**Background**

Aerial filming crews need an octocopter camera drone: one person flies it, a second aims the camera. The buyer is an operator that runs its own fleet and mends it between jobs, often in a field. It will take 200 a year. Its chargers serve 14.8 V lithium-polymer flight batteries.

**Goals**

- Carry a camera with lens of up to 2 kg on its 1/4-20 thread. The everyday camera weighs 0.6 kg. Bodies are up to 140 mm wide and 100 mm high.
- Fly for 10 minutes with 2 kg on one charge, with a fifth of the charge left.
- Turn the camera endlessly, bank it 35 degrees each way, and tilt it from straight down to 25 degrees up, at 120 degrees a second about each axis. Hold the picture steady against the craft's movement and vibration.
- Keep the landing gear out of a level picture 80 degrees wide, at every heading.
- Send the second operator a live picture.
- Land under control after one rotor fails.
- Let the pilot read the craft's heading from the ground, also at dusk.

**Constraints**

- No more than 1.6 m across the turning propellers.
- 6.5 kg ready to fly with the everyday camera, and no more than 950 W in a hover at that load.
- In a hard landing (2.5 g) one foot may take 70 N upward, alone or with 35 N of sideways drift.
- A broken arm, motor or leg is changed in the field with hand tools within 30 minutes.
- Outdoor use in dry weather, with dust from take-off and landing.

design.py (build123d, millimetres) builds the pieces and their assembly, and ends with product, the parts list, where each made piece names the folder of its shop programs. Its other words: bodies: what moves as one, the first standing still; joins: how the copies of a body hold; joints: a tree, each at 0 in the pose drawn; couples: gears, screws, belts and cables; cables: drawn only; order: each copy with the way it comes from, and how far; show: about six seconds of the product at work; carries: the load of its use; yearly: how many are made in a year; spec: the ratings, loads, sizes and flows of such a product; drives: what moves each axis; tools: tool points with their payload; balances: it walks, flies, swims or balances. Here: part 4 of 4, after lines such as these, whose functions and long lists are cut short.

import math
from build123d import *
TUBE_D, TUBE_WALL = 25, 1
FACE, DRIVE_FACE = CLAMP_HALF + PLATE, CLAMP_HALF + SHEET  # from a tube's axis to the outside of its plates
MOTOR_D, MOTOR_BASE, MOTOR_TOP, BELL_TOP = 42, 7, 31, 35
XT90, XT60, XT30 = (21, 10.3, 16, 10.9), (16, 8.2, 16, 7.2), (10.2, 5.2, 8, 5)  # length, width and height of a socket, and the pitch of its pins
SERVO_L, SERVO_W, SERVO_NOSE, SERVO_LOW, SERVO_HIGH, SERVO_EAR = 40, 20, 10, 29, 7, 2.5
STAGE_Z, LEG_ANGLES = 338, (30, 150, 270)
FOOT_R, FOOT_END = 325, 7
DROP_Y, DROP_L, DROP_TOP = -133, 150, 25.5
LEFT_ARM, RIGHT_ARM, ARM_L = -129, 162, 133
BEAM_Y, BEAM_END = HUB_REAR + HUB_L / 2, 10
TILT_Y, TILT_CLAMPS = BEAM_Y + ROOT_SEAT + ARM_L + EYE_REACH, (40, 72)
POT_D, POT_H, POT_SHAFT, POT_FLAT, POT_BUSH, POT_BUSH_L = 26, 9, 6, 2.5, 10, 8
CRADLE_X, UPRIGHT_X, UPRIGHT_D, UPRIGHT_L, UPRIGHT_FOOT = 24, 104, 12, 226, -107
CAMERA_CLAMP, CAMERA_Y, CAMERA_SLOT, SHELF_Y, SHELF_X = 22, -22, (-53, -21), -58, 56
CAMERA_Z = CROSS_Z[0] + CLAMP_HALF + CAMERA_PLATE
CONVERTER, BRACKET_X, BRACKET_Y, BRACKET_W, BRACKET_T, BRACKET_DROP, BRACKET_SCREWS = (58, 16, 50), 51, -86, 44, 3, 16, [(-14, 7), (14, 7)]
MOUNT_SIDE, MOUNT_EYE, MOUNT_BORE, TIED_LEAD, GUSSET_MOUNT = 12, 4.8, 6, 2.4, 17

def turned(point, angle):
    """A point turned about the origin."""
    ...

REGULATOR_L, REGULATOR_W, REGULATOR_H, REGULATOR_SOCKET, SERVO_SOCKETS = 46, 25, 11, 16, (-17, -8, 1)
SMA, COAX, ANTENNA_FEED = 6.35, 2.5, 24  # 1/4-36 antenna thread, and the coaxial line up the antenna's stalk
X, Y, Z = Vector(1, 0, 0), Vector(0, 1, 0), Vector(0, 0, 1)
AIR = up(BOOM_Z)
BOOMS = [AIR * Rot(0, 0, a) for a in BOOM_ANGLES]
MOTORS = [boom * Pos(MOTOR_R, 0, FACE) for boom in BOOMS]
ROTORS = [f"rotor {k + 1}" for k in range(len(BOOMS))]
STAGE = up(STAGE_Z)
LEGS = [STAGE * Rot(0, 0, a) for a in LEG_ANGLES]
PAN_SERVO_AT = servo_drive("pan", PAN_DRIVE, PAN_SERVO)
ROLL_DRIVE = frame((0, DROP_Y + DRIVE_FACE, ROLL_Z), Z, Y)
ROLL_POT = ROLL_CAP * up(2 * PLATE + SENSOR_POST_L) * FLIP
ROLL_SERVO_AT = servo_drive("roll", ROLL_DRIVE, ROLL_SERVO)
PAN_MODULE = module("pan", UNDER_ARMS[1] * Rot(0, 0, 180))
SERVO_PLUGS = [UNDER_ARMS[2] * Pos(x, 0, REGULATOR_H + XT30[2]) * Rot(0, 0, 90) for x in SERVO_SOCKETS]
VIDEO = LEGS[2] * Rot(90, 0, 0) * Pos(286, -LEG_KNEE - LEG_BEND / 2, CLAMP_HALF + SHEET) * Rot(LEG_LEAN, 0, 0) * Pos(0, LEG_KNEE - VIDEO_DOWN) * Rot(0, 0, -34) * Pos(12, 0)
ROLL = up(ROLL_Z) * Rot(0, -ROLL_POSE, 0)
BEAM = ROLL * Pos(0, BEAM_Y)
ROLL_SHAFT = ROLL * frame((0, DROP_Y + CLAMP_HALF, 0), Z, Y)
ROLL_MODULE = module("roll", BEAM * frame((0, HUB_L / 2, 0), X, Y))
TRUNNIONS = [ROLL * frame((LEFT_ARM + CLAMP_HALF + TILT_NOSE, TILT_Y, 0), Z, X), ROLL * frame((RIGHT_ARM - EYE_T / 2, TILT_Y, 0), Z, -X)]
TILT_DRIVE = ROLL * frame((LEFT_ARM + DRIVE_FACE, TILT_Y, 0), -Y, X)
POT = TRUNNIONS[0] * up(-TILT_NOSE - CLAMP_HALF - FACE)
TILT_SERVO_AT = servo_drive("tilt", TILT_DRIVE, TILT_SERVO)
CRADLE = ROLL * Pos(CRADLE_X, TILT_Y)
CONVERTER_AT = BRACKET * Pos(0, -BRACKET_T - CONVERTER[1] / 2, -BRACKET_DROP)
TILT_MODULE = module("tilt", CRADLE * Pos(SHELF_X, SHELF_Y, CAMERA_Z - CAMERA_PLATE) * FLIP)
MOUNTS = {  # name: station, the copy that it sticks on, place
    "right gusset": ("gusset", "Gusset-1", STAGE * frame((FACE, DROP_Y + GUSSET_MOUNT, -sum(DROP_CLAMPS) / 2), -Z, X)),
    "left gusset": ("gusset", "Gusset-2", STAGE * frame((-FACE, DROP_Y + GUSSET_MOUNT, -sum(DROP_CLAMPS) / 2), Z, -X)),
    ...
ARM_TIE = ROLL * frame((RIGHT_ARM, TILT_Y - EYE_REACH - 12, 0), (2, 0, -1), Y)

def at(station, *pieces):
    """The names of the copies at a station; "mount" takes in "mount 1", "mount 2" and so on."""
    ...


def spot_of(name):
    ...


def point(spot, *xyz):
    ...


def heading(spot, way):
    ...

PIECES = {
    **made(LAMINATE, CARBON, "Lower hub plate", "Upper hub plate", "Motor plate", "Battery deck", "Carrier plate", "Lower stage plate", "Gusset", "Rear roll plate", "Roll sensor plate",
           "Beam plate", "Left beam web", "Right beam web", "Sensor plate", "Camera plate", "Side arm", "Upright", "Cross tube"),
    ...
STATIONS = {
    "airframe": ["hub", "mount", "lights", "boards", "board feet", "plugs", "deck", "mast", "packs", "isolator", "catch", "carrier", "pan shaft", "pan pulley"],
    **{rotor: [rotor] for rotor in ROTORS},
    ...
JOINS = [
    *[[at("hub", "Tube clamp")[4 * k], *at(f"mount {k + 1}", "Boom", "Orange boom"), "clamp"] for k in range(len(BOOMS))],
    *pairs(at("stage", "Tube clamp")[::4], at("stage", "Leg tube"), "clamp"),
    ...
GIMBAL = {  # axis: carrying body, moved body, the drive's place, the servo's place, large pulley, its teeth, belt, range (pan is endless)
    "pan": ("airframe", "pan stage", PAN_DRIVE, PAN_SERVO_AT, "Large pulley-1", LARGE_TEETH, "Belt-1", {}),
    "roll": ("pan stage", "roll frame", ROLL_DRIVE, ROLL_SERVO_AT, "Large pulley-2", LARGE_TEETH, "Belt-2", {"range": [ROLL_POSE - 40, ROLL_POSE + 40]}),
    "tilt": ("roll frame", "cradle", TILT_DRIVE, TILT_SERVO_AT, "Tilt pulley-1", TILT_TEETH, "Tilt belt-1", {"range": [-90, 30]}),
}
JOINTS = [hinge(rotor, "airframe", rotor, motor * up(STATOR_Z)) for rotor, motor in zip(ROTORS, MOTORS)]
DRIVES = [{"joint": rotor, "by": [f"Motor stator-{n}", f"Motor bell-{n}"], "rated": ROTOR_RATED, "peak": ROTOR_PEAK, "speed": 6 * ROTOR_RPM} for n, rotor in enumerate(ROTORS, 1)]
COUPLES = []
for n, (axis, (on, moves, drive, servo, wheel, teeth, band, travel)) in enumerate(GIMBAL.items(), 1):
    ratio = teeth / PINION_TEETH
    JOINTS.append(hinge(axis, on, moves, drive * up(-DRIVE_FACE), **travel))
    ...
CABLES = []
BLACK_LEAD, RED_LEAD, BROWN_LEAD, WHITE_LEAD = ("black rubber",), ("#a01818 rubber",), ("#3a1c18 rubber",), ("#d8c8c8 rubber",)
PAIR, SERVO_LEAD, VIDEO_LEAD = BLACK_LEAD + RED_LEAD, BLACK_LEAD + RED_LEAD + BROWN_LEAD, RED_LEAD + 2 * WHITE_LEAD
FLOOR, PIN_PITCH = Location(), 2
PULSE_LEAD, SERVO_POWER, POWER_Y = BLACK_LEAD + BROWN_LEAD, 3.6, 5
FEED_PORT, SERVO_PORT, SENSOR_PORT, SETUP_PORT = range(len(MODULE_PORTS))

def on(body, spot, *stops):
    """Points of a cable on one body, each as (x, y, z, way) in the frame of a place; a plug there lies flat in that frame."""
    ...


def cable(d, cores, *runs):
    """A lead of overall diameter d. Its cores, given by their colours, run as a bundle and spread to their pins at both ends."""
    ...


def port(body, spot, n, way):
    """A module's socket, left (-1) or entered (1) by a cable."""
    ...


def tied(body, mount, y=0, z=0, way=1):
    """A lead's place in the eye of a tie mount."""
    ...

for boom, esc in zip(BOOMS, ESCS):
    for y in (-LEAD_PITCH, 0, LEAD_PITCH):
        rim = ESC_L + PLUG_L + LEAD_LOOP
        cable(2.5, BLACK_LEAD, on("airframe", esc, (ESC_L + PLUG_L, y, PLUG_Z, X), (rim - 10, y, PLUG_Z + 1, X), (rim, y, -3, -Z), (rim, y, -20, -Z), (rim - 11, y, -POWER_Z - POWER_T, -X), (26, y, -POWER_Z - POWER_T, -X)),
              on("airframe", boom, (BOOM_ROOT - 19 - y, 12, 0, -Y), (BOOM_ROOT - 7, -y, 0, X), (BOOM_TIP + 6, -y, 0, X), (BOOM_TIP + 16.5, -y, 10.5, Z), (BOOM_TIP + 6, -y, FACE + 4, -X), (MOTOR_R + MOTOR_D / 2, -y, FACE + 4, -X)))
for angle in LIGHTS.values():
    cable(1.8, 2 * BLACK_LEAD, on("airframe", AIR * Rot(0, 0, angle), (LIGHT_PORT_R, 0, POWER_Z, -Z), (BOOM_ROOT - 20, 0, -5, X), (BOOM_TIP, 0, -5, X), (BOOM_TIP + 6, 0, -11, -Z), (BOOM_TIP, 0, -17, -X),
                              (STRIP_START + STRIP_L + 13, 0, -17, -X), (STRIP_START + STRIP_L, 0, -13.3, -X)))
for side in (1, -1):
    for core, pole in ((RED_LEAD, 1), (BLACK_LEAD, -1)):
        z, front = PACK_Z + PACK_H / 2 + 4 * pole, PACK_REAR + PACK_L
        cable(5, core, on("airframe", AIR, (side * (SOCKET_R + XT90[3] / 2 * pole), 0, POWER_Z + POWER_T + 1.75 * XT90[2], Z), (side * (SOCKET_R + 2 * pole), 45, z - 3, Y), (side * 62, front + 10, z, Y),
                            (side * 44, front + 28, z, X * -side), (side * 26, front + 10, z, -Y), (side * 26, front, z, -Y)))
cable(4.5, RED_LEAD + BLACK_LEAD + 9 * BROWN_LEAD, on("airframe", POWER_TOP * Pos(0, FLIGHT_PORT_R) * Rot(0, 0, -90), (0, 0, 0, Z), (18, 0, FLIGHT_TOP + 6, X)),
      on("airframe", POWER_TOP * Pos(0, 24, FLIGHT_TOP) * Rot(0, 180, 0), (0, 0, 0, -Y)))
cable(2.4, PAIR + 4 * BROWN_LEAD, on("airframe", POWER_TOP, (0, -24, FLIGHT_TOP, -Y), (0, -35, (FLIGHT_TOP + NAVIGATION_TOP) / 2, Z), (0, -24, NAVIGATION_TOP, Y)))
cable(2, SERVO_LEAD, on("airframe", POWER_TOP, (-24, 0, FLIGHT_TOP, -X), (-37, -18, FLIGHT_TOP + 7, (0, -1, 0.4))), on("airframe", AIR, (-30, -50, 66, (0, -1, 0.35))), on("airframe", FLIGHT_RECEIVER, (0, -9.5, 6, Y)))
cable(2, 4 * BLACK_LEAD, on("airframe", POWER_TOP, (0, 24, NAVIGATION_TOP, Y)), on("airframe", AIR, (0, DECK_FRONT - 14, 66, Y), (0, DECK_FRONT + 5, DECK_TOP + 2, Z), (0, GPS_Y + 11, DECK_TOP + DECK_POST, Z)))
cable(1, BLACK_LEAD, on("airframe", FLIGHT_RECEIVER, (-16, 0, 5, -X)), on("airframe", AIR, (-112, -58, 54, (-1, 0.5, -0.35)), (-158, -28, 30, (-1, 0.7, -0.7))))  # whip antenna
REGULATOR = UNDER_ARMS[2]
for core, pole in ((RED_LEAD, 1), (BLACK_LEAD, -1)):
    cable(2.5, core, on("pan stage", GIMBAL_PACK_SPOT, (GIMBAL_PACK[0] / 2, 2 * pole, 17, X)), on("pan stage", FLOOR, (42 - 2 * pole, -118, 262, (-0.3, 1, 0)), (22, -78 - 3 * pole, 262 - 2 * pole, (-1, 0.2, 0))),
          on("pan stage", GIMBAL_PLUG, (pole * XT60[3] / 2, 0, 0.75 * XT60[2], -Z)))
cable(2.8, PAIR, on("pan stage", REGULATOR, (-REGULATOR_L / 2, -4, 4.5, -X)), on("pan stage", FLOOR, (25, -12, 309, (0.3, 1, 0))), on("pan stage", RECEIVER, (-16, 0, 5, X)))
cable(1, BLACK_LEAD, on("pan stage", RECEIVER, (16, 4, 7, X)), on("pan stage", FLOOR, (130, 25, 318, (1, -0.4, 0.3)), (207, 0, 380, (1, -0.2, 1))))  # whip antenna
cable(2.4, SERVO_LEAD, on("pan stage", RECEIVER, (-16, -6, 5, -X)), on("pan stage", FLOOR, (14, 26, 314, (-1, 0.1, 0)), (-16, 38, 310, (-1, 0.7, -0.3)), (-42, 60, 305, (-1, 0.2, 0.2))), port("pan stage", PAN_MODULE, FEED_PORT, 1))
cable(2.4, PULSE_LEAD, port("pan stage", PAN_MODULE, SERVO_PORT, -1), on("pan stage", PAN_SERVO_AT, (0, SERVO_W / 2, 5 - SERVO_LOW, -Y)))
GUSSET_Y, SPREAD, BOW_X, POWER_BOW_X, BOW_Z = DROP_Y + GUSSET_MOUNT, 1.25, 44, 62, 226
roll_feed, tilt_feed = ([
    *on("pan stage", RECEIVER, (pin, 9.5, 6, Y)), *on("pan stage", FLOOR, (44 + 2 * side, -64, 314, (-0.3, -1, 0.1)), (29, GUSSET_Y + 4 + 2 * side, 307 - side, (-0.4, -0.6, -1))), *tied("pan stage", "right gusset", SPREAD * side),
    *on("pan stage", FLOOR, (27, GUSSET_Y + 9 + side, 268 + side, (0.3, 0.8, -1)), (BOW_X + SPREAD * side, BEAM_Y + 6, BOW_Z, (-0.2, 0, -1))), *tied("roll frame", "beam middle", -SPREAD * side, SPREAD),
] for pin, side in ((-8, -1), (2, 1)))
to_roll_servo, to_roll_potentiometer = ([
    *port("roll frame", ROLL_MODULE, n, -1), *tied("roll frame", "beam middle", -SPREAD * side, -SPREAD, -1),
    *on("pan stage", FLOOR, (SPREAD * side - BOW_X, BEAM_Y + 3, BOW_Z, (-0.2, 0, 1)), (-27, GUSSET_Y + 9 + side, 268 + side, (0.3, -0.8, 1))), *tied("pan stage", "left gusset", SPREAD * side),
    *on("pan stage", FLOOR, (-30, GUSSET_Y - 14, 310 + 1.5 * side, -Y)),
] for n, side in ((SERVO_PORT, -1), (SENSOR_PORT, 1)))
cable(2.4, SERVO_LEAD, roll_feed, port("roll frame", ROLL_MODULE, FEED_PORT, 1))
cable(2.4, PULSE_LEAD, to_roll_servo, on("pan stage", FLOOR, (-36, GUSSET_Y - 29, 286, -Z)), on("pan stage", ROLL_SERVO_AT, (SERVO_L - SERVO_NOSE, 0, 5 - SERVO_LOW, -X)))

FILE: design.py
cable(2.2, SERVO_LEAD, to_roll_potentiometer, on("pan stage", FLOOR, (-24, DROP_Y - 30, 280, (0.2, -0.3, -1))), on("pan stage", ROLL_POT, (POT_D / 2, 0, -POT_H / 2, -X)))
cable(TIED_LEAD, SERVO_LEAD, tilt_feed, on("roll frame", BEAM, (14, 22, 25, X), (60, 4, 21, (1, -0.2, 0))), tied("roll frame", "beam right"),
      on("roll frame", BEAM, (RIGHT_ARM - 8, 30, FACE + 3, (1, 0.8, 0)), (RIGHT_ARM + 17, 66, 10, (0.2, 1, -0.4))), on("roll frame", ARM_TIE, ((TUBE_D + TIED_LEAD) / 2 + 0.1, 0, 0, Z)),
      on("roll frame", ROLL, (RIGHT_ARM + 1, TILT_Y + 1, -18, (-1, 0.7, -0.1)), (CRADLE_X + UPRIGHT_X, TILT_Y + 20, -13, (-1, 0, 0.3))), tied("cradle", "idle trunnion"),
      on("cradle", CRADLE, (86, -24, -22, (0, -0.3, -1)), (80, -27, -58, (-0.5, 0.1, -1)), (58, -24, -66, (-1, -0.2, 0.1))), port("cradle", TILT_MODULE, FEED_PORT, 1))
for n, side in ((SERVO_PORT, -1), (SENSOR_PORT, 1)):
    run = on("cradle", CRADLE, (44 + 3 * side, -33 + 1.5 * side, -70, (-1, 0.1, -0.1)), (-50, -30 + 1.5 * side, -62, (-1, 0.3, 0.4)), (1.3 * side - 84, 0, -27, (0, 0.3, 1))) + tied("cradle", "drive trunnion", 0, 1.2 * side)
    run += on("roll frame", ROLL, (1.3 * side - 63, TILT_Y - 80, 28, (0, -1, -0.1)), (1.3 * side - 58, BEAM_Y + 32, -6, (0, -0.4, -1))) + tied("roll frame", "beam left", 1.2 * side)
    run += on("roll frame", BEAM, (-102, 12 + 1.3 * side, -27, (-1, 0.4, 0)))
    to_servo = on("roll frame", TILT_SERVO_AT, (SERVO_L - SERVO_NOSE, 0, 5 - SERVO_LOW, -X))
    to_potentiometer = on("roll frame", BEAM, (LEFT_ARM - 6, 22, -22, (-1, 0.5, 0.2)), (LEFT_ARM - 24, 54, -12, (0, 1, 0.3))) + on("roll frame", ROLL, (LEFT_ARM - FACE - POT_H / 2, TILT_Y - POT_D / 2, 0, Y))
    cable(2.2, (2 if n == SERVO_PORT else 3) * BLACK_LEAD, port("cradle", TILT_MODULE, n, -1), run, to_servo if n == SERVO_PORT else to_potentiometer)
# The servos' power comes straight from the regulator; only the tilt servo's crosses a joint, with a bow for the whole roll
pan_power, roll_power, tilt_power = (on("pan stage", plug * Rot(0, 0, 90), (0, 0, 0.75 * XT30[2], Z)) for plug in SERVO_PLUGS)
cable(SERVO_POWER, PAIR, pan_power, on("pan stage", FLOOR, (-5, -31, 283, (-0.3, 1, 0)), (-20, 30, 296, (-0.2, 1, 0.3)), (-28, 76, 314, (0.2, 1, 0.8))), on("pan stage", PAN_SERVO_AT, (20, SERVO_W / 2, 5 - SERVO_LOW, -Y)))
cable(SERVO_POWER, PAIR, roll_power, on("pan stage", FLOOR, (-15, -57, 282, (-1, -0.3, 0)), (-46, -122, 276, (-0.2, -1, -0.5))), on("pan stage", ROLL_SERVO_AT, (SERVO_L - SERVO_NOSE, -POWER_Y, 5 - SERVO_LOW, -X)))
cable(SERVO_POWER, PAIR, tilt_power, on("pan stage", FLOOR, (-14, -68, 284, (-1, -0.4, 0)), (-31, -86, 312, (0, -0.6, 1)), (-26, -108, 333, (0.2, -1, 0))), tied("pan stage", "power gusset"),
      on("pan stage", FLOOR, (-33, -108, 292, (-0.5, 0.6, -1)), (-POWER_BOW_X, BEAM_Y + 3, BOW_Z, (0.1, 0.1, -1))), on("roll frame", BEAM, (-22, -12, 41, (0.7, 0, -1))), tied("roll frame", "beam power"),
      on("roll frame", BEAM, (-31, 22, 24, -X), (-72, 22, 17, (-1, 0, -0.5)), (-92, 21, -10, (-0.5, 0, -1)), (-124, 16, -37, -X)), on("roll frame", TILT_SERVO_AT, (SERVO_L - SERVO_NOSE, POWER_Y, 5 - SERVO_LOW, -X)))
cable(3, BLACK_LEAD, on("cradle", CRADLE * Pos(0, CAMERA_Y, CAMERA_Z), (-66, -4, 40, -X), (-79, -20, 40, -Y), (-50, -56, 30, (1, -0.5, -0.3))), on("cradle", CONVERTER_AT, (-CONVERTER[0] / 2, 0, 36, X)))
# The video lead hangs free across tilt and roll; two loose turns behind the beam are its slack
LOOP_X, LOOP_Y, LOOP_Z, LOOP_R = 45, -162, 110, 17
loop = [(LOOP_X + LOOP_R * x, LOOP_Y - 1.5 * k, LOOP_Z + LOOP_R * z, (z, -0.05, -x)) for k in range(9) for x, z in [turned((0, -1), -90 * k)]]
cable(2.4, VIDEO_LEAD, on("cradle", CONVERTER_AT, (-14, 0, CONVERTER[2], Z), (-4, 0, CONVERTER[2] + 9, X)), tied("cradle", "converter"), on("cradle", CONVERTER_AT, (27, -12, CONVERTER[2] + 6, -Y)),
      on("roll frame", BEAM, (90, 8, -FACE - 12, -Y), (76, -34, -FACE - 20, (-0.5, -1, -0.3))), on("pan stage", FLOOR, *loop, (18, -210, 118, (-0.3, -1, 0.5))), on("pan stage", VIDEO, (-22, -5, 5, X)))
cable(2.4, PAIR, on("pan stage", REGULATOR, (-2, REGULATOR_W / 2, 4.5, Y)), on("pan stage", FLOOR, (-42, -110, 312, -Y), (-32, -200, 285, (0.1, -0.6, -1)), (-17, -243, 175, (0.1, -0.4, -1))), on("pan stage", VIDEO, (-22, 5, 5, X)))
cable(COAX, BLACK_LEAD, on("pan stage", VIDEO, (31, 0, 5, X), (31 + ANTENNA_FEED, 0, 5, X)))

# ---------------------------------------------------------------- order of assembly

UP, DOWN, ALONG, BACK = (0, 0, 1), (0, 0, -1), (1, 0, 0), (-1, 0, 0)


def fit(names, way=(0, 0, 1), travel=60):
    """Steps that bring each copy from the side `way` of its own frame."""
    ways = {}
    for name in names:
        ways.setdefault(tuple(heading(spot_of(name), way)), []).append(name)
    return [{"put": some, "from": list(side), "travel": travel} for side, some in ways.items()]


def each(names, way=(0, 0, 1), travel=60):
    return [step for name in names for step in fit([name], way, travel)]


def first(*names):
    return [{"put": list(names)}]


def wound(names, how="wound"):
    return [{"put": [name], "in_place": how} for name in names]


def aside(name, steps, spot, way=(0, 0, 1), travel=60):
    """A group that is built aside and then brought from the side `way` of a place."""
    return [{"group": name, "steps": steps}, {"put": [f"@{name}"], "from": heading(spot, way), "travel": travel}]


def tighten(station, bolt="Clamp bolt"):
    return fit(at(station, bolt), travel=45) + fit(at(station, "Locknut"), travel=12)


def stack(bolts, *layers):
    """The bolts go in first, as guide pins, and each layer is dropped over them. The nuts stay slack until the tube has been slid in."""
    return fit(bolts, travel=45) + [{"put": list(layer), "from": heading(spot_of(bolts[0]), DOWN), "travel": 45} for layer in layers]


def halves(station):
    """The clamp halves under the bolts' heads, and those at their nuts."""
    return at(station, "Tube clamp")[0::2], at(station, "Tube clamp")[1::2]


def servo_steps(axis):
    station = f"{axis} servo"
    steps = first(*at(station, "Servo case"), *at(f"{axis} pinion", "Servo output")) + fit(at(station, "Servo rail"), travel=15) + fit(at(station, "Cap screw"), travel=35)
    return (aside(station, steps, GIMBAL[axis][3], (0, 0, -1), 20) + fit(at(station, "Button screw"), travel=15)
            + fit(at(f"{axis} pinion", "Servo pulley"), travel=15) + fit(at(f"{axis} pinion", "Button screw"), travel=15))


def housing_steps(axis):
    name, drive = axis.capitalize(), GIMBAL[axis][2]
    upper, lower = ({"put": [f"{name} bearing outer ring-{n}", f"{name} bearing inner ring-{n}"], "from": heading(drive, way), "travel": 35} for n, way in ((1, UP), (2, DOWN)))
    return aside(f"{axis} bearings", first(f"{name} housing-1") + [upper] + fit([f"{name} spacer-1"], DOWN, 45) + [lower], drive, DOWN, 45)


def pulley_steps(axis, screws):
    station = f"{axis} pulley"
    return fit(at(station, "Pulley dowel"), travel=15) + fit(at(station, "Large pulley", "Tilt pulley"), travel=50) + fit(at(station, screws), travel=20)


def plate_pair_steps(axis, station, front, rear):
    """The two plates of the pan or roll unit, with all that lies between them."""
    bolts = at(station, "Clamp bolt") + at(f"{axis} housing", "Clamp bolt")
    return (first(front) + servo_steps(axis) + stack(bolts, *halves(station)) + housing_steps(axis) + rear
            + fit(at(station, "Locknut") + at(f"{axis} housing", "Locknut"), travel=12))


def module_steps(axis, spot, way=(0, 0, 1), travel=20):
    station = f"{axis} module"
    steps = first(*at(station, "Module base")) + each(at(station, "Stabiliser board", "Module cover"), travel=15) + fit(at(station, "Module screw"), travel=15)
    return aside(station, steps, spot, way, travel)


def isolator_steps(k):
    upper, lower = at(f"isolator {k}", "Isolator bar")
    return aside(f"isolator {k}", first(upper) + wound(at(f"isolator {k}", "O-ring"), "threaded") + fit([lower], (1, 0, 0), 50), AIR, (0, 0, -1), 25)


def motor_steps(k):
    """A motor on its mount slides over the boom's end."""
    mount, rotor = f"mount {k}", f"rotor {k}"
    unit = first(*at(mount, "Motor base", "Motor stator", "Motor bearing"), *at(rotor, "Motor bell", "Motor circlip", "Prop adapter", "Long prop adapter"))
    steps = unit + fit(at(mount, "Motor plate"), DOWN, 10) + fit(at(mount, "Short screw"), travel=12) + stack(at(mount, "Clamp bolt"), *halves(mount)) + fit(at(mount, "Locknut"), travel=12)
    return aside(f"motor {k}", steps, BOOMS[k - 1], ALONG, 60)


def boom_steps(k):
    boom = at(f"mount {k}", "Boom", "Orange boom")
    return aside(f"boom {k}", first(*boom) + fit(at(f"mount {k}", "Boom grommet"), travel=10), BOOMS[k - 1], ALONG, 60)


def leg_steps(k):
    leg = f"leg {k}"
    right_screw, left_screw = at(leg, "Cover screw")
    steps = first(*at(leg, "Right leg plate")) + fit(at(leg, "Leg spacer"), DOWN, 15) + fit([right_screw], travel=15)
    steps += stack(at(leg, "Clamp bolt", "Foot screw"), *halves(leg), at(leg, "Left leg plate")) + fit(at(leg, "Locknut"), travel=12) + fit([left_screw], travel=15)
    return aside(leg, steps, LEGS[k - 1], ALONG, 70)


def sensor_steps(axis, n, plate, spot):
    steps = first(f"Potentiometer-{n}", f"Potentiometer shaft-{n}") + fit([plate], travel=35) + fit([f"Potentiometer nut-{n}"], travel=35)
    return aside(f"{axis} sensor", steps, spot, DOWN, 40)


def root_steps(n):
    return fit([f"Arm root-{n}"], (0, -1, 0), 40) + fit([f"Root pin-{n}"], travel=35)


def cross_steps(n):
    return first(f"Cross tube-{n}") + fit(at("cradle", "Cradle corner")[2 * n - 2:2 * n], (-1, 0, 0), 25)


# A belt is hung round its shaft before that axis is closed, and only hooked over its pulleys at the step that winds it
BOARD_STEPS = (
    first("Power board-1") + fit(at("boards", "Speed controller", "Battery socket"), travel=20) + fit(at("boards", "Damper foot", "Damper", "Damper head"), travel=20) + fit(at("boards", "Locknut"), travel=12)
    + fit(["Flight board-1"], travel=20) + fit(at("boards", "Stack pillar"), travel=20) + fit(["Navigation board-1"], travel=20) + fit(at("boards", "Button screw"), travel=12))
DECK_STEPS = (
    first("Battery deck-1") + fit(["Receiver-1"], travel=15) + fit(at("mast", "Deck post"), travel=15) + fit(at("mast", "Cap screw"), travel=15) + fit(["Satellite antenna-1"], travel=15))
LOWER_HUB_STEPS = (
    first("Lower hub plate-1") + [step for k in range(1, 5) for step in isolator_steps(k)] + fit(at("isolator", "Cap screw"), travel=15)
    + fit(at("catch", "Catch post"), travel=15) + fit(at("catch", "Cap screw"), travel=15) + fit(at("catch", "Buffer"), travel=40))
AIRFRAME_STEPS = (
    first("Upper hub plate-1") + fit(at("deck", "Deck post") + at("board feet", "Board pillar"), travel=20) + fit(at("deck", "Plate screw") + at("board feet", "Locknut"), travel=15)
    + stack(at("hub", "Clamp bolt"), *halves("hub")) + aside("lower hub", LOWER_HUB_STEPS, AIR, DOWN, 20) + fit(at("hub", "Locknut"), travel=12)
    + [step for k in range(1, len(BOOMS) + 1) for step in boom_steps(k) + motor_steps(k)] + fit(at("lights"), DOWN, 20)
    + aside("boards", BOARD_STEPS, AIR) + fit(at("board feet", "Button screw"), travel=15) + fit(at("plugs"), travel=15)
    + aside("deck", DECK_STEPS, AIR) + fit(at("deck", "Deck screw"), travel=15))
STAGE_STEPS = plate_pair_steps("pan", "stage", "Upper stage plate-1", fit(["Lower stage plate-1"], DOWN, 20)) + fit(at("stage", "Leg tube"), ALONG)
REAR_PLATE_STEPS = first("Rear roll plate-1") + fit(at("roll sensor", "Sensor post"), travel=15) + fit(at("roll sensor", "Button screw")[:2], travel=15)
ROLL_UNIT_STEPS = (
    plate_pair_steps("roll", "drop", "Front roll plate-1", aside("rear roll plate", REAR_PLATE_STEPS, ROLL_DRIVE, DOWN, 20))
    + fit(["Pack pad-1", "Pack ledge-1"], travel=15) + fit(at("drop", "Cover screw"), travel=15))
GUSSET_STEPS = first("Gusset-1") + stack(at("gusset", "Clamp bolt"), *halves("gusset"), ["Gusset-2"]) + fit(at("gusset", "Locknut"), travel=12)
ROLL_SHAFT_STEPS = (
    first("Beam hub-1") + fit(["Roll shaft-1"], DOWN, 20) + fit(at("roll shaft", "Flange screw"), travel=20) + pulley_steps("roll", "Short screw"))
LEFT_ARM_STEPS = (
    first("Tilt servo plate-1") + servo_steps("tilt") + housing_steps("tilt") + fit(at("left arm", "Button screw")[:3], travel=15) + stack(at("left arm", "Clamp bolt"), halves("left arm")[0])
    + aside("drive trunnion", first("Drive trunnion-1") + pulley_steps("tilt", "Pulley screw"), TRUNNIONS[0], UP, 35)
    + each(["Drive cap-1", "Drive end screw-1", "Coupling-1"], travel=45) + fit(["Set screw-1"], travel=30)
    + aside("left tube", first("Side arm-1") + root_steps(1), TILT_DRIVE, DOWN, 45) + fit(halves("left arm")[1], travel=45)
    + sensor_steps("tilt", 1, "Sensor plate-1", POT) + fit(at("left arm", "Locknut"), travel=12) + fit(at("left arm", "Button screw")[3:], travel=15) + fit(["Set screw-2"], travel=30)
    + wound(["Tilt belt-1"]) + fit(["Tilt head cover-1"], BACK) + fit(at("left arm", "Cover screw"), travel=15))
RIGHT_ARM_STEPS = (
    first("Arm eye-1") + fit(["Tilt bearing outer ring-3", "Tilt bearing inner ring-3"], travel=15) + fit(["Side arm-2"], BACK, 30) + fit(["Eye pin-1"], travel=30) + root_steps(2))
CAMERA_PLATE_STEPS = (
    first("Camera plate-1") + fit(["Converter bracket-1"], DOWN, 15) + tighten("converter", "Bracket screw") + stack(at("camera", "Camera plate bolt"), halves("camera")[0]))
# The pinch screws are drawn up last, with both arms bolted in the beam: until then the trunnions slide and swivel on the uprights, and so find the line of the bearings.
# The arm roots' glue cures after that, with the cradle in place
CRADLE_STEPS = (
    cross_steps(1) + fit(at("cradle", "Upright"), ALONG, 60)
    + aside("left arm", LEFT_ARM_STEPS, CRADLE, travel=180)
    + fit(["Idle trunnion-1"], ALONG, 170) + aside("top cross tube", cross_steps(2), CRADLE)
    + fit(at("tilt shaft", "Pinch screw"), travel=20) + tighten("cradle", "Post screw")
    + aside("camera plate", CAMERA_PLATE_STEPS, CRADLE, travel=45) + fit(halves("camera")[1], travel=25) + fit(at("camera", "Locknut"), travel=12)
    + module_steps("tilt", TILT_MODULE) + fit(["Video converter-1"], travel=20)
    + aside("right arm", RIGHT_ARM_STEPS, TRUNNIONS[1], DOWN, 20) + each(["Tilt cap-1", "Tilt end screw-1"], travel=15))
GIMBAL_STEPS = (
    first("Carrier plate-1") + fit(["Pan shaft-1"], DOWN, 15) + fit(at("pan shaft", "Carrier screw"), travel=15) + pulley_steps("pan", "Cap screw")
    + aside("pan stage", STAGE_STEPS, STAGE, DOWN) + each(["Pan cap-1", "Pan end screw-1"], travel=20) + wound(["Belt-1"])
    + aside("gussets", GUSSET_STEPS, LEGS[2], ALONG, 150) + fit(["Drop tube-1"], ALONG) + aside("roll unit", ROLL_UNIT_STEPS, STAGE, DOWN, 70)
    + aside("roll shaft", ROLL_SHAFT_STEPS, ROLL_SHAFT) + each(["Roll cap-1", "Roll end screw-1", "Coupling-2"], travel=25) + fit(["Set screw-3"], travel=20) + wound(["Belt-2"])
    + sensor_steps("roll", 2, "Roll sensor plate-1", ROLL_POT) + fit(at("roll sensor", "Button screw")[2:], travel=15) + fit(["Set screw-4"], travel=20)
    + fit(["Beam plate-1"], travel=15) + fit(at("beam", "Clamp bolt"), travel=45) + fit(at("beam", "Left beam web", "Right beam web"), (0, -1, 0), 20) + aside("cradle", CRADLE_STEPS, ROLL, DOWN, 45)
    + fit(["Beam plate-2"], DOWN, 30) + fit(at("beam", "Locknut"), travel=12) + module_steps("roll", ROLL_MODULE, travel=12)
    + [step for k in range(1, len(LEGS) + 1) for step in leg_steps(k)]
    + module_steps("pan", PAN_MODULE) + fit(["Receiver-2", "Regulator-1"], travel=15) + fit(["Gimbal pack-1"], ALONG, 30) + wound(["Pack strap-1"]) + fit(at("stage", "Gimbal plug", "Servo plug"), travel=15)
    + fit([f"Tie mount-{n + 1}" for n in range(len(MOUNTS))], travel=10) + wound(["Cable tie-1"], "tied")
    + aside("video link", first("Video transmitter-1") + fit(["Video antenna-1"], travel=15), VIDEO, travel=30)
    + [{"put": ["Camera-1"], "path": [[0, 0, 6], [0, 120, 0]]}] + fit(["Camera screw-1"], travel=20))
ORDER = (
    AIRFRAME_STEPS + aside("gimbal", GIMBAL_STEPS, AIR, DOWN, 40) + fit(at("carrier", "Carrier screw"), travel=15) + fit(at("catch", "Catch washer"), travel=10) + fit(at("catch", "Button screw"), travel=10)
    + fit(at("packs", "Rubber strip")) + each(at("packs", "Flight pack")) + wound(at("packs", "Long strap", "Cross strap")) + fit(at("packs", "Battery plug"), travel=15)
    + fit(at("rotor", "Right propeller", "Left propeller")) + fit(at("rotor", "Prop washer")) + fit(at("rotor", "Spinner nut")))


def flying(turns, **gimbal):
    """The rotors run, neighbours against each other, while the gimbal aims."""
    return {"move": {**{rotor: 360 * turns * (-1) ** k for k, rotor in enumerate(ROTORS)}, **gimbal}, "seconds": 1.5}


product = {
    "name": "Octocopter camera drone",
    "yearly": 200,
    "pieces": PIECES,
    "bodies": {body: [name for station in stations for name in at(station)] for body, stations in STATIONS.items()},
    "joins": JOINS,
    "joints": JOINTS,
    "couples": COUPLES,
    "drives": DRIVES,
    "tools": [{"on": "Camera plate-1", "at": point(CRADLE, 0, 0, CAMERA_Z + 33), "payload_kg": 2}],
    "carries": [{"on": ["Camera plate-1"], "newtons": 20}],
    "balances": True,
    "cables": CABLES,
    "order": ORDER,
    "show": [{"light": True, "seconds": 0.3}, flying(3, pan=70, roll=18, tilt=25), flying(6, pan=180, roll=-18, tilt=-45), flying(9, pan=-40, roll=0, tilt=-90), flying(12, pan=0, roll=0, tilt=0)],
    "spec": {"grams": 6500, "volts": 14.8, "watts": 950, "mates": [["Camera screw-1", "1/4-20"]],
             "loads": [{"on": "Motor base-1", "newtons": 24, "way": [0, 0, 1], "at": point(MOTORS[0], 0, 0, MOTOR_BASE)},
                       {"on": "Foot screw-1", "newtons": 70, "way": [0, 0, 1], "at": point(LEGS[0], FOOT_R, 0, FOOT_END - STAGE_Z)},
                       {"on": "Foot screw-2", "newtons": 78, "way": heading(LEGS[1], (0, 0.5, 1)), "at": point(LEGS[1], FOOT_R, 0, FOOT_END - STAGE_Z)}]},  # a rotor's full thrust; a foot in a 2.5 g landing, straight down and with drift
}
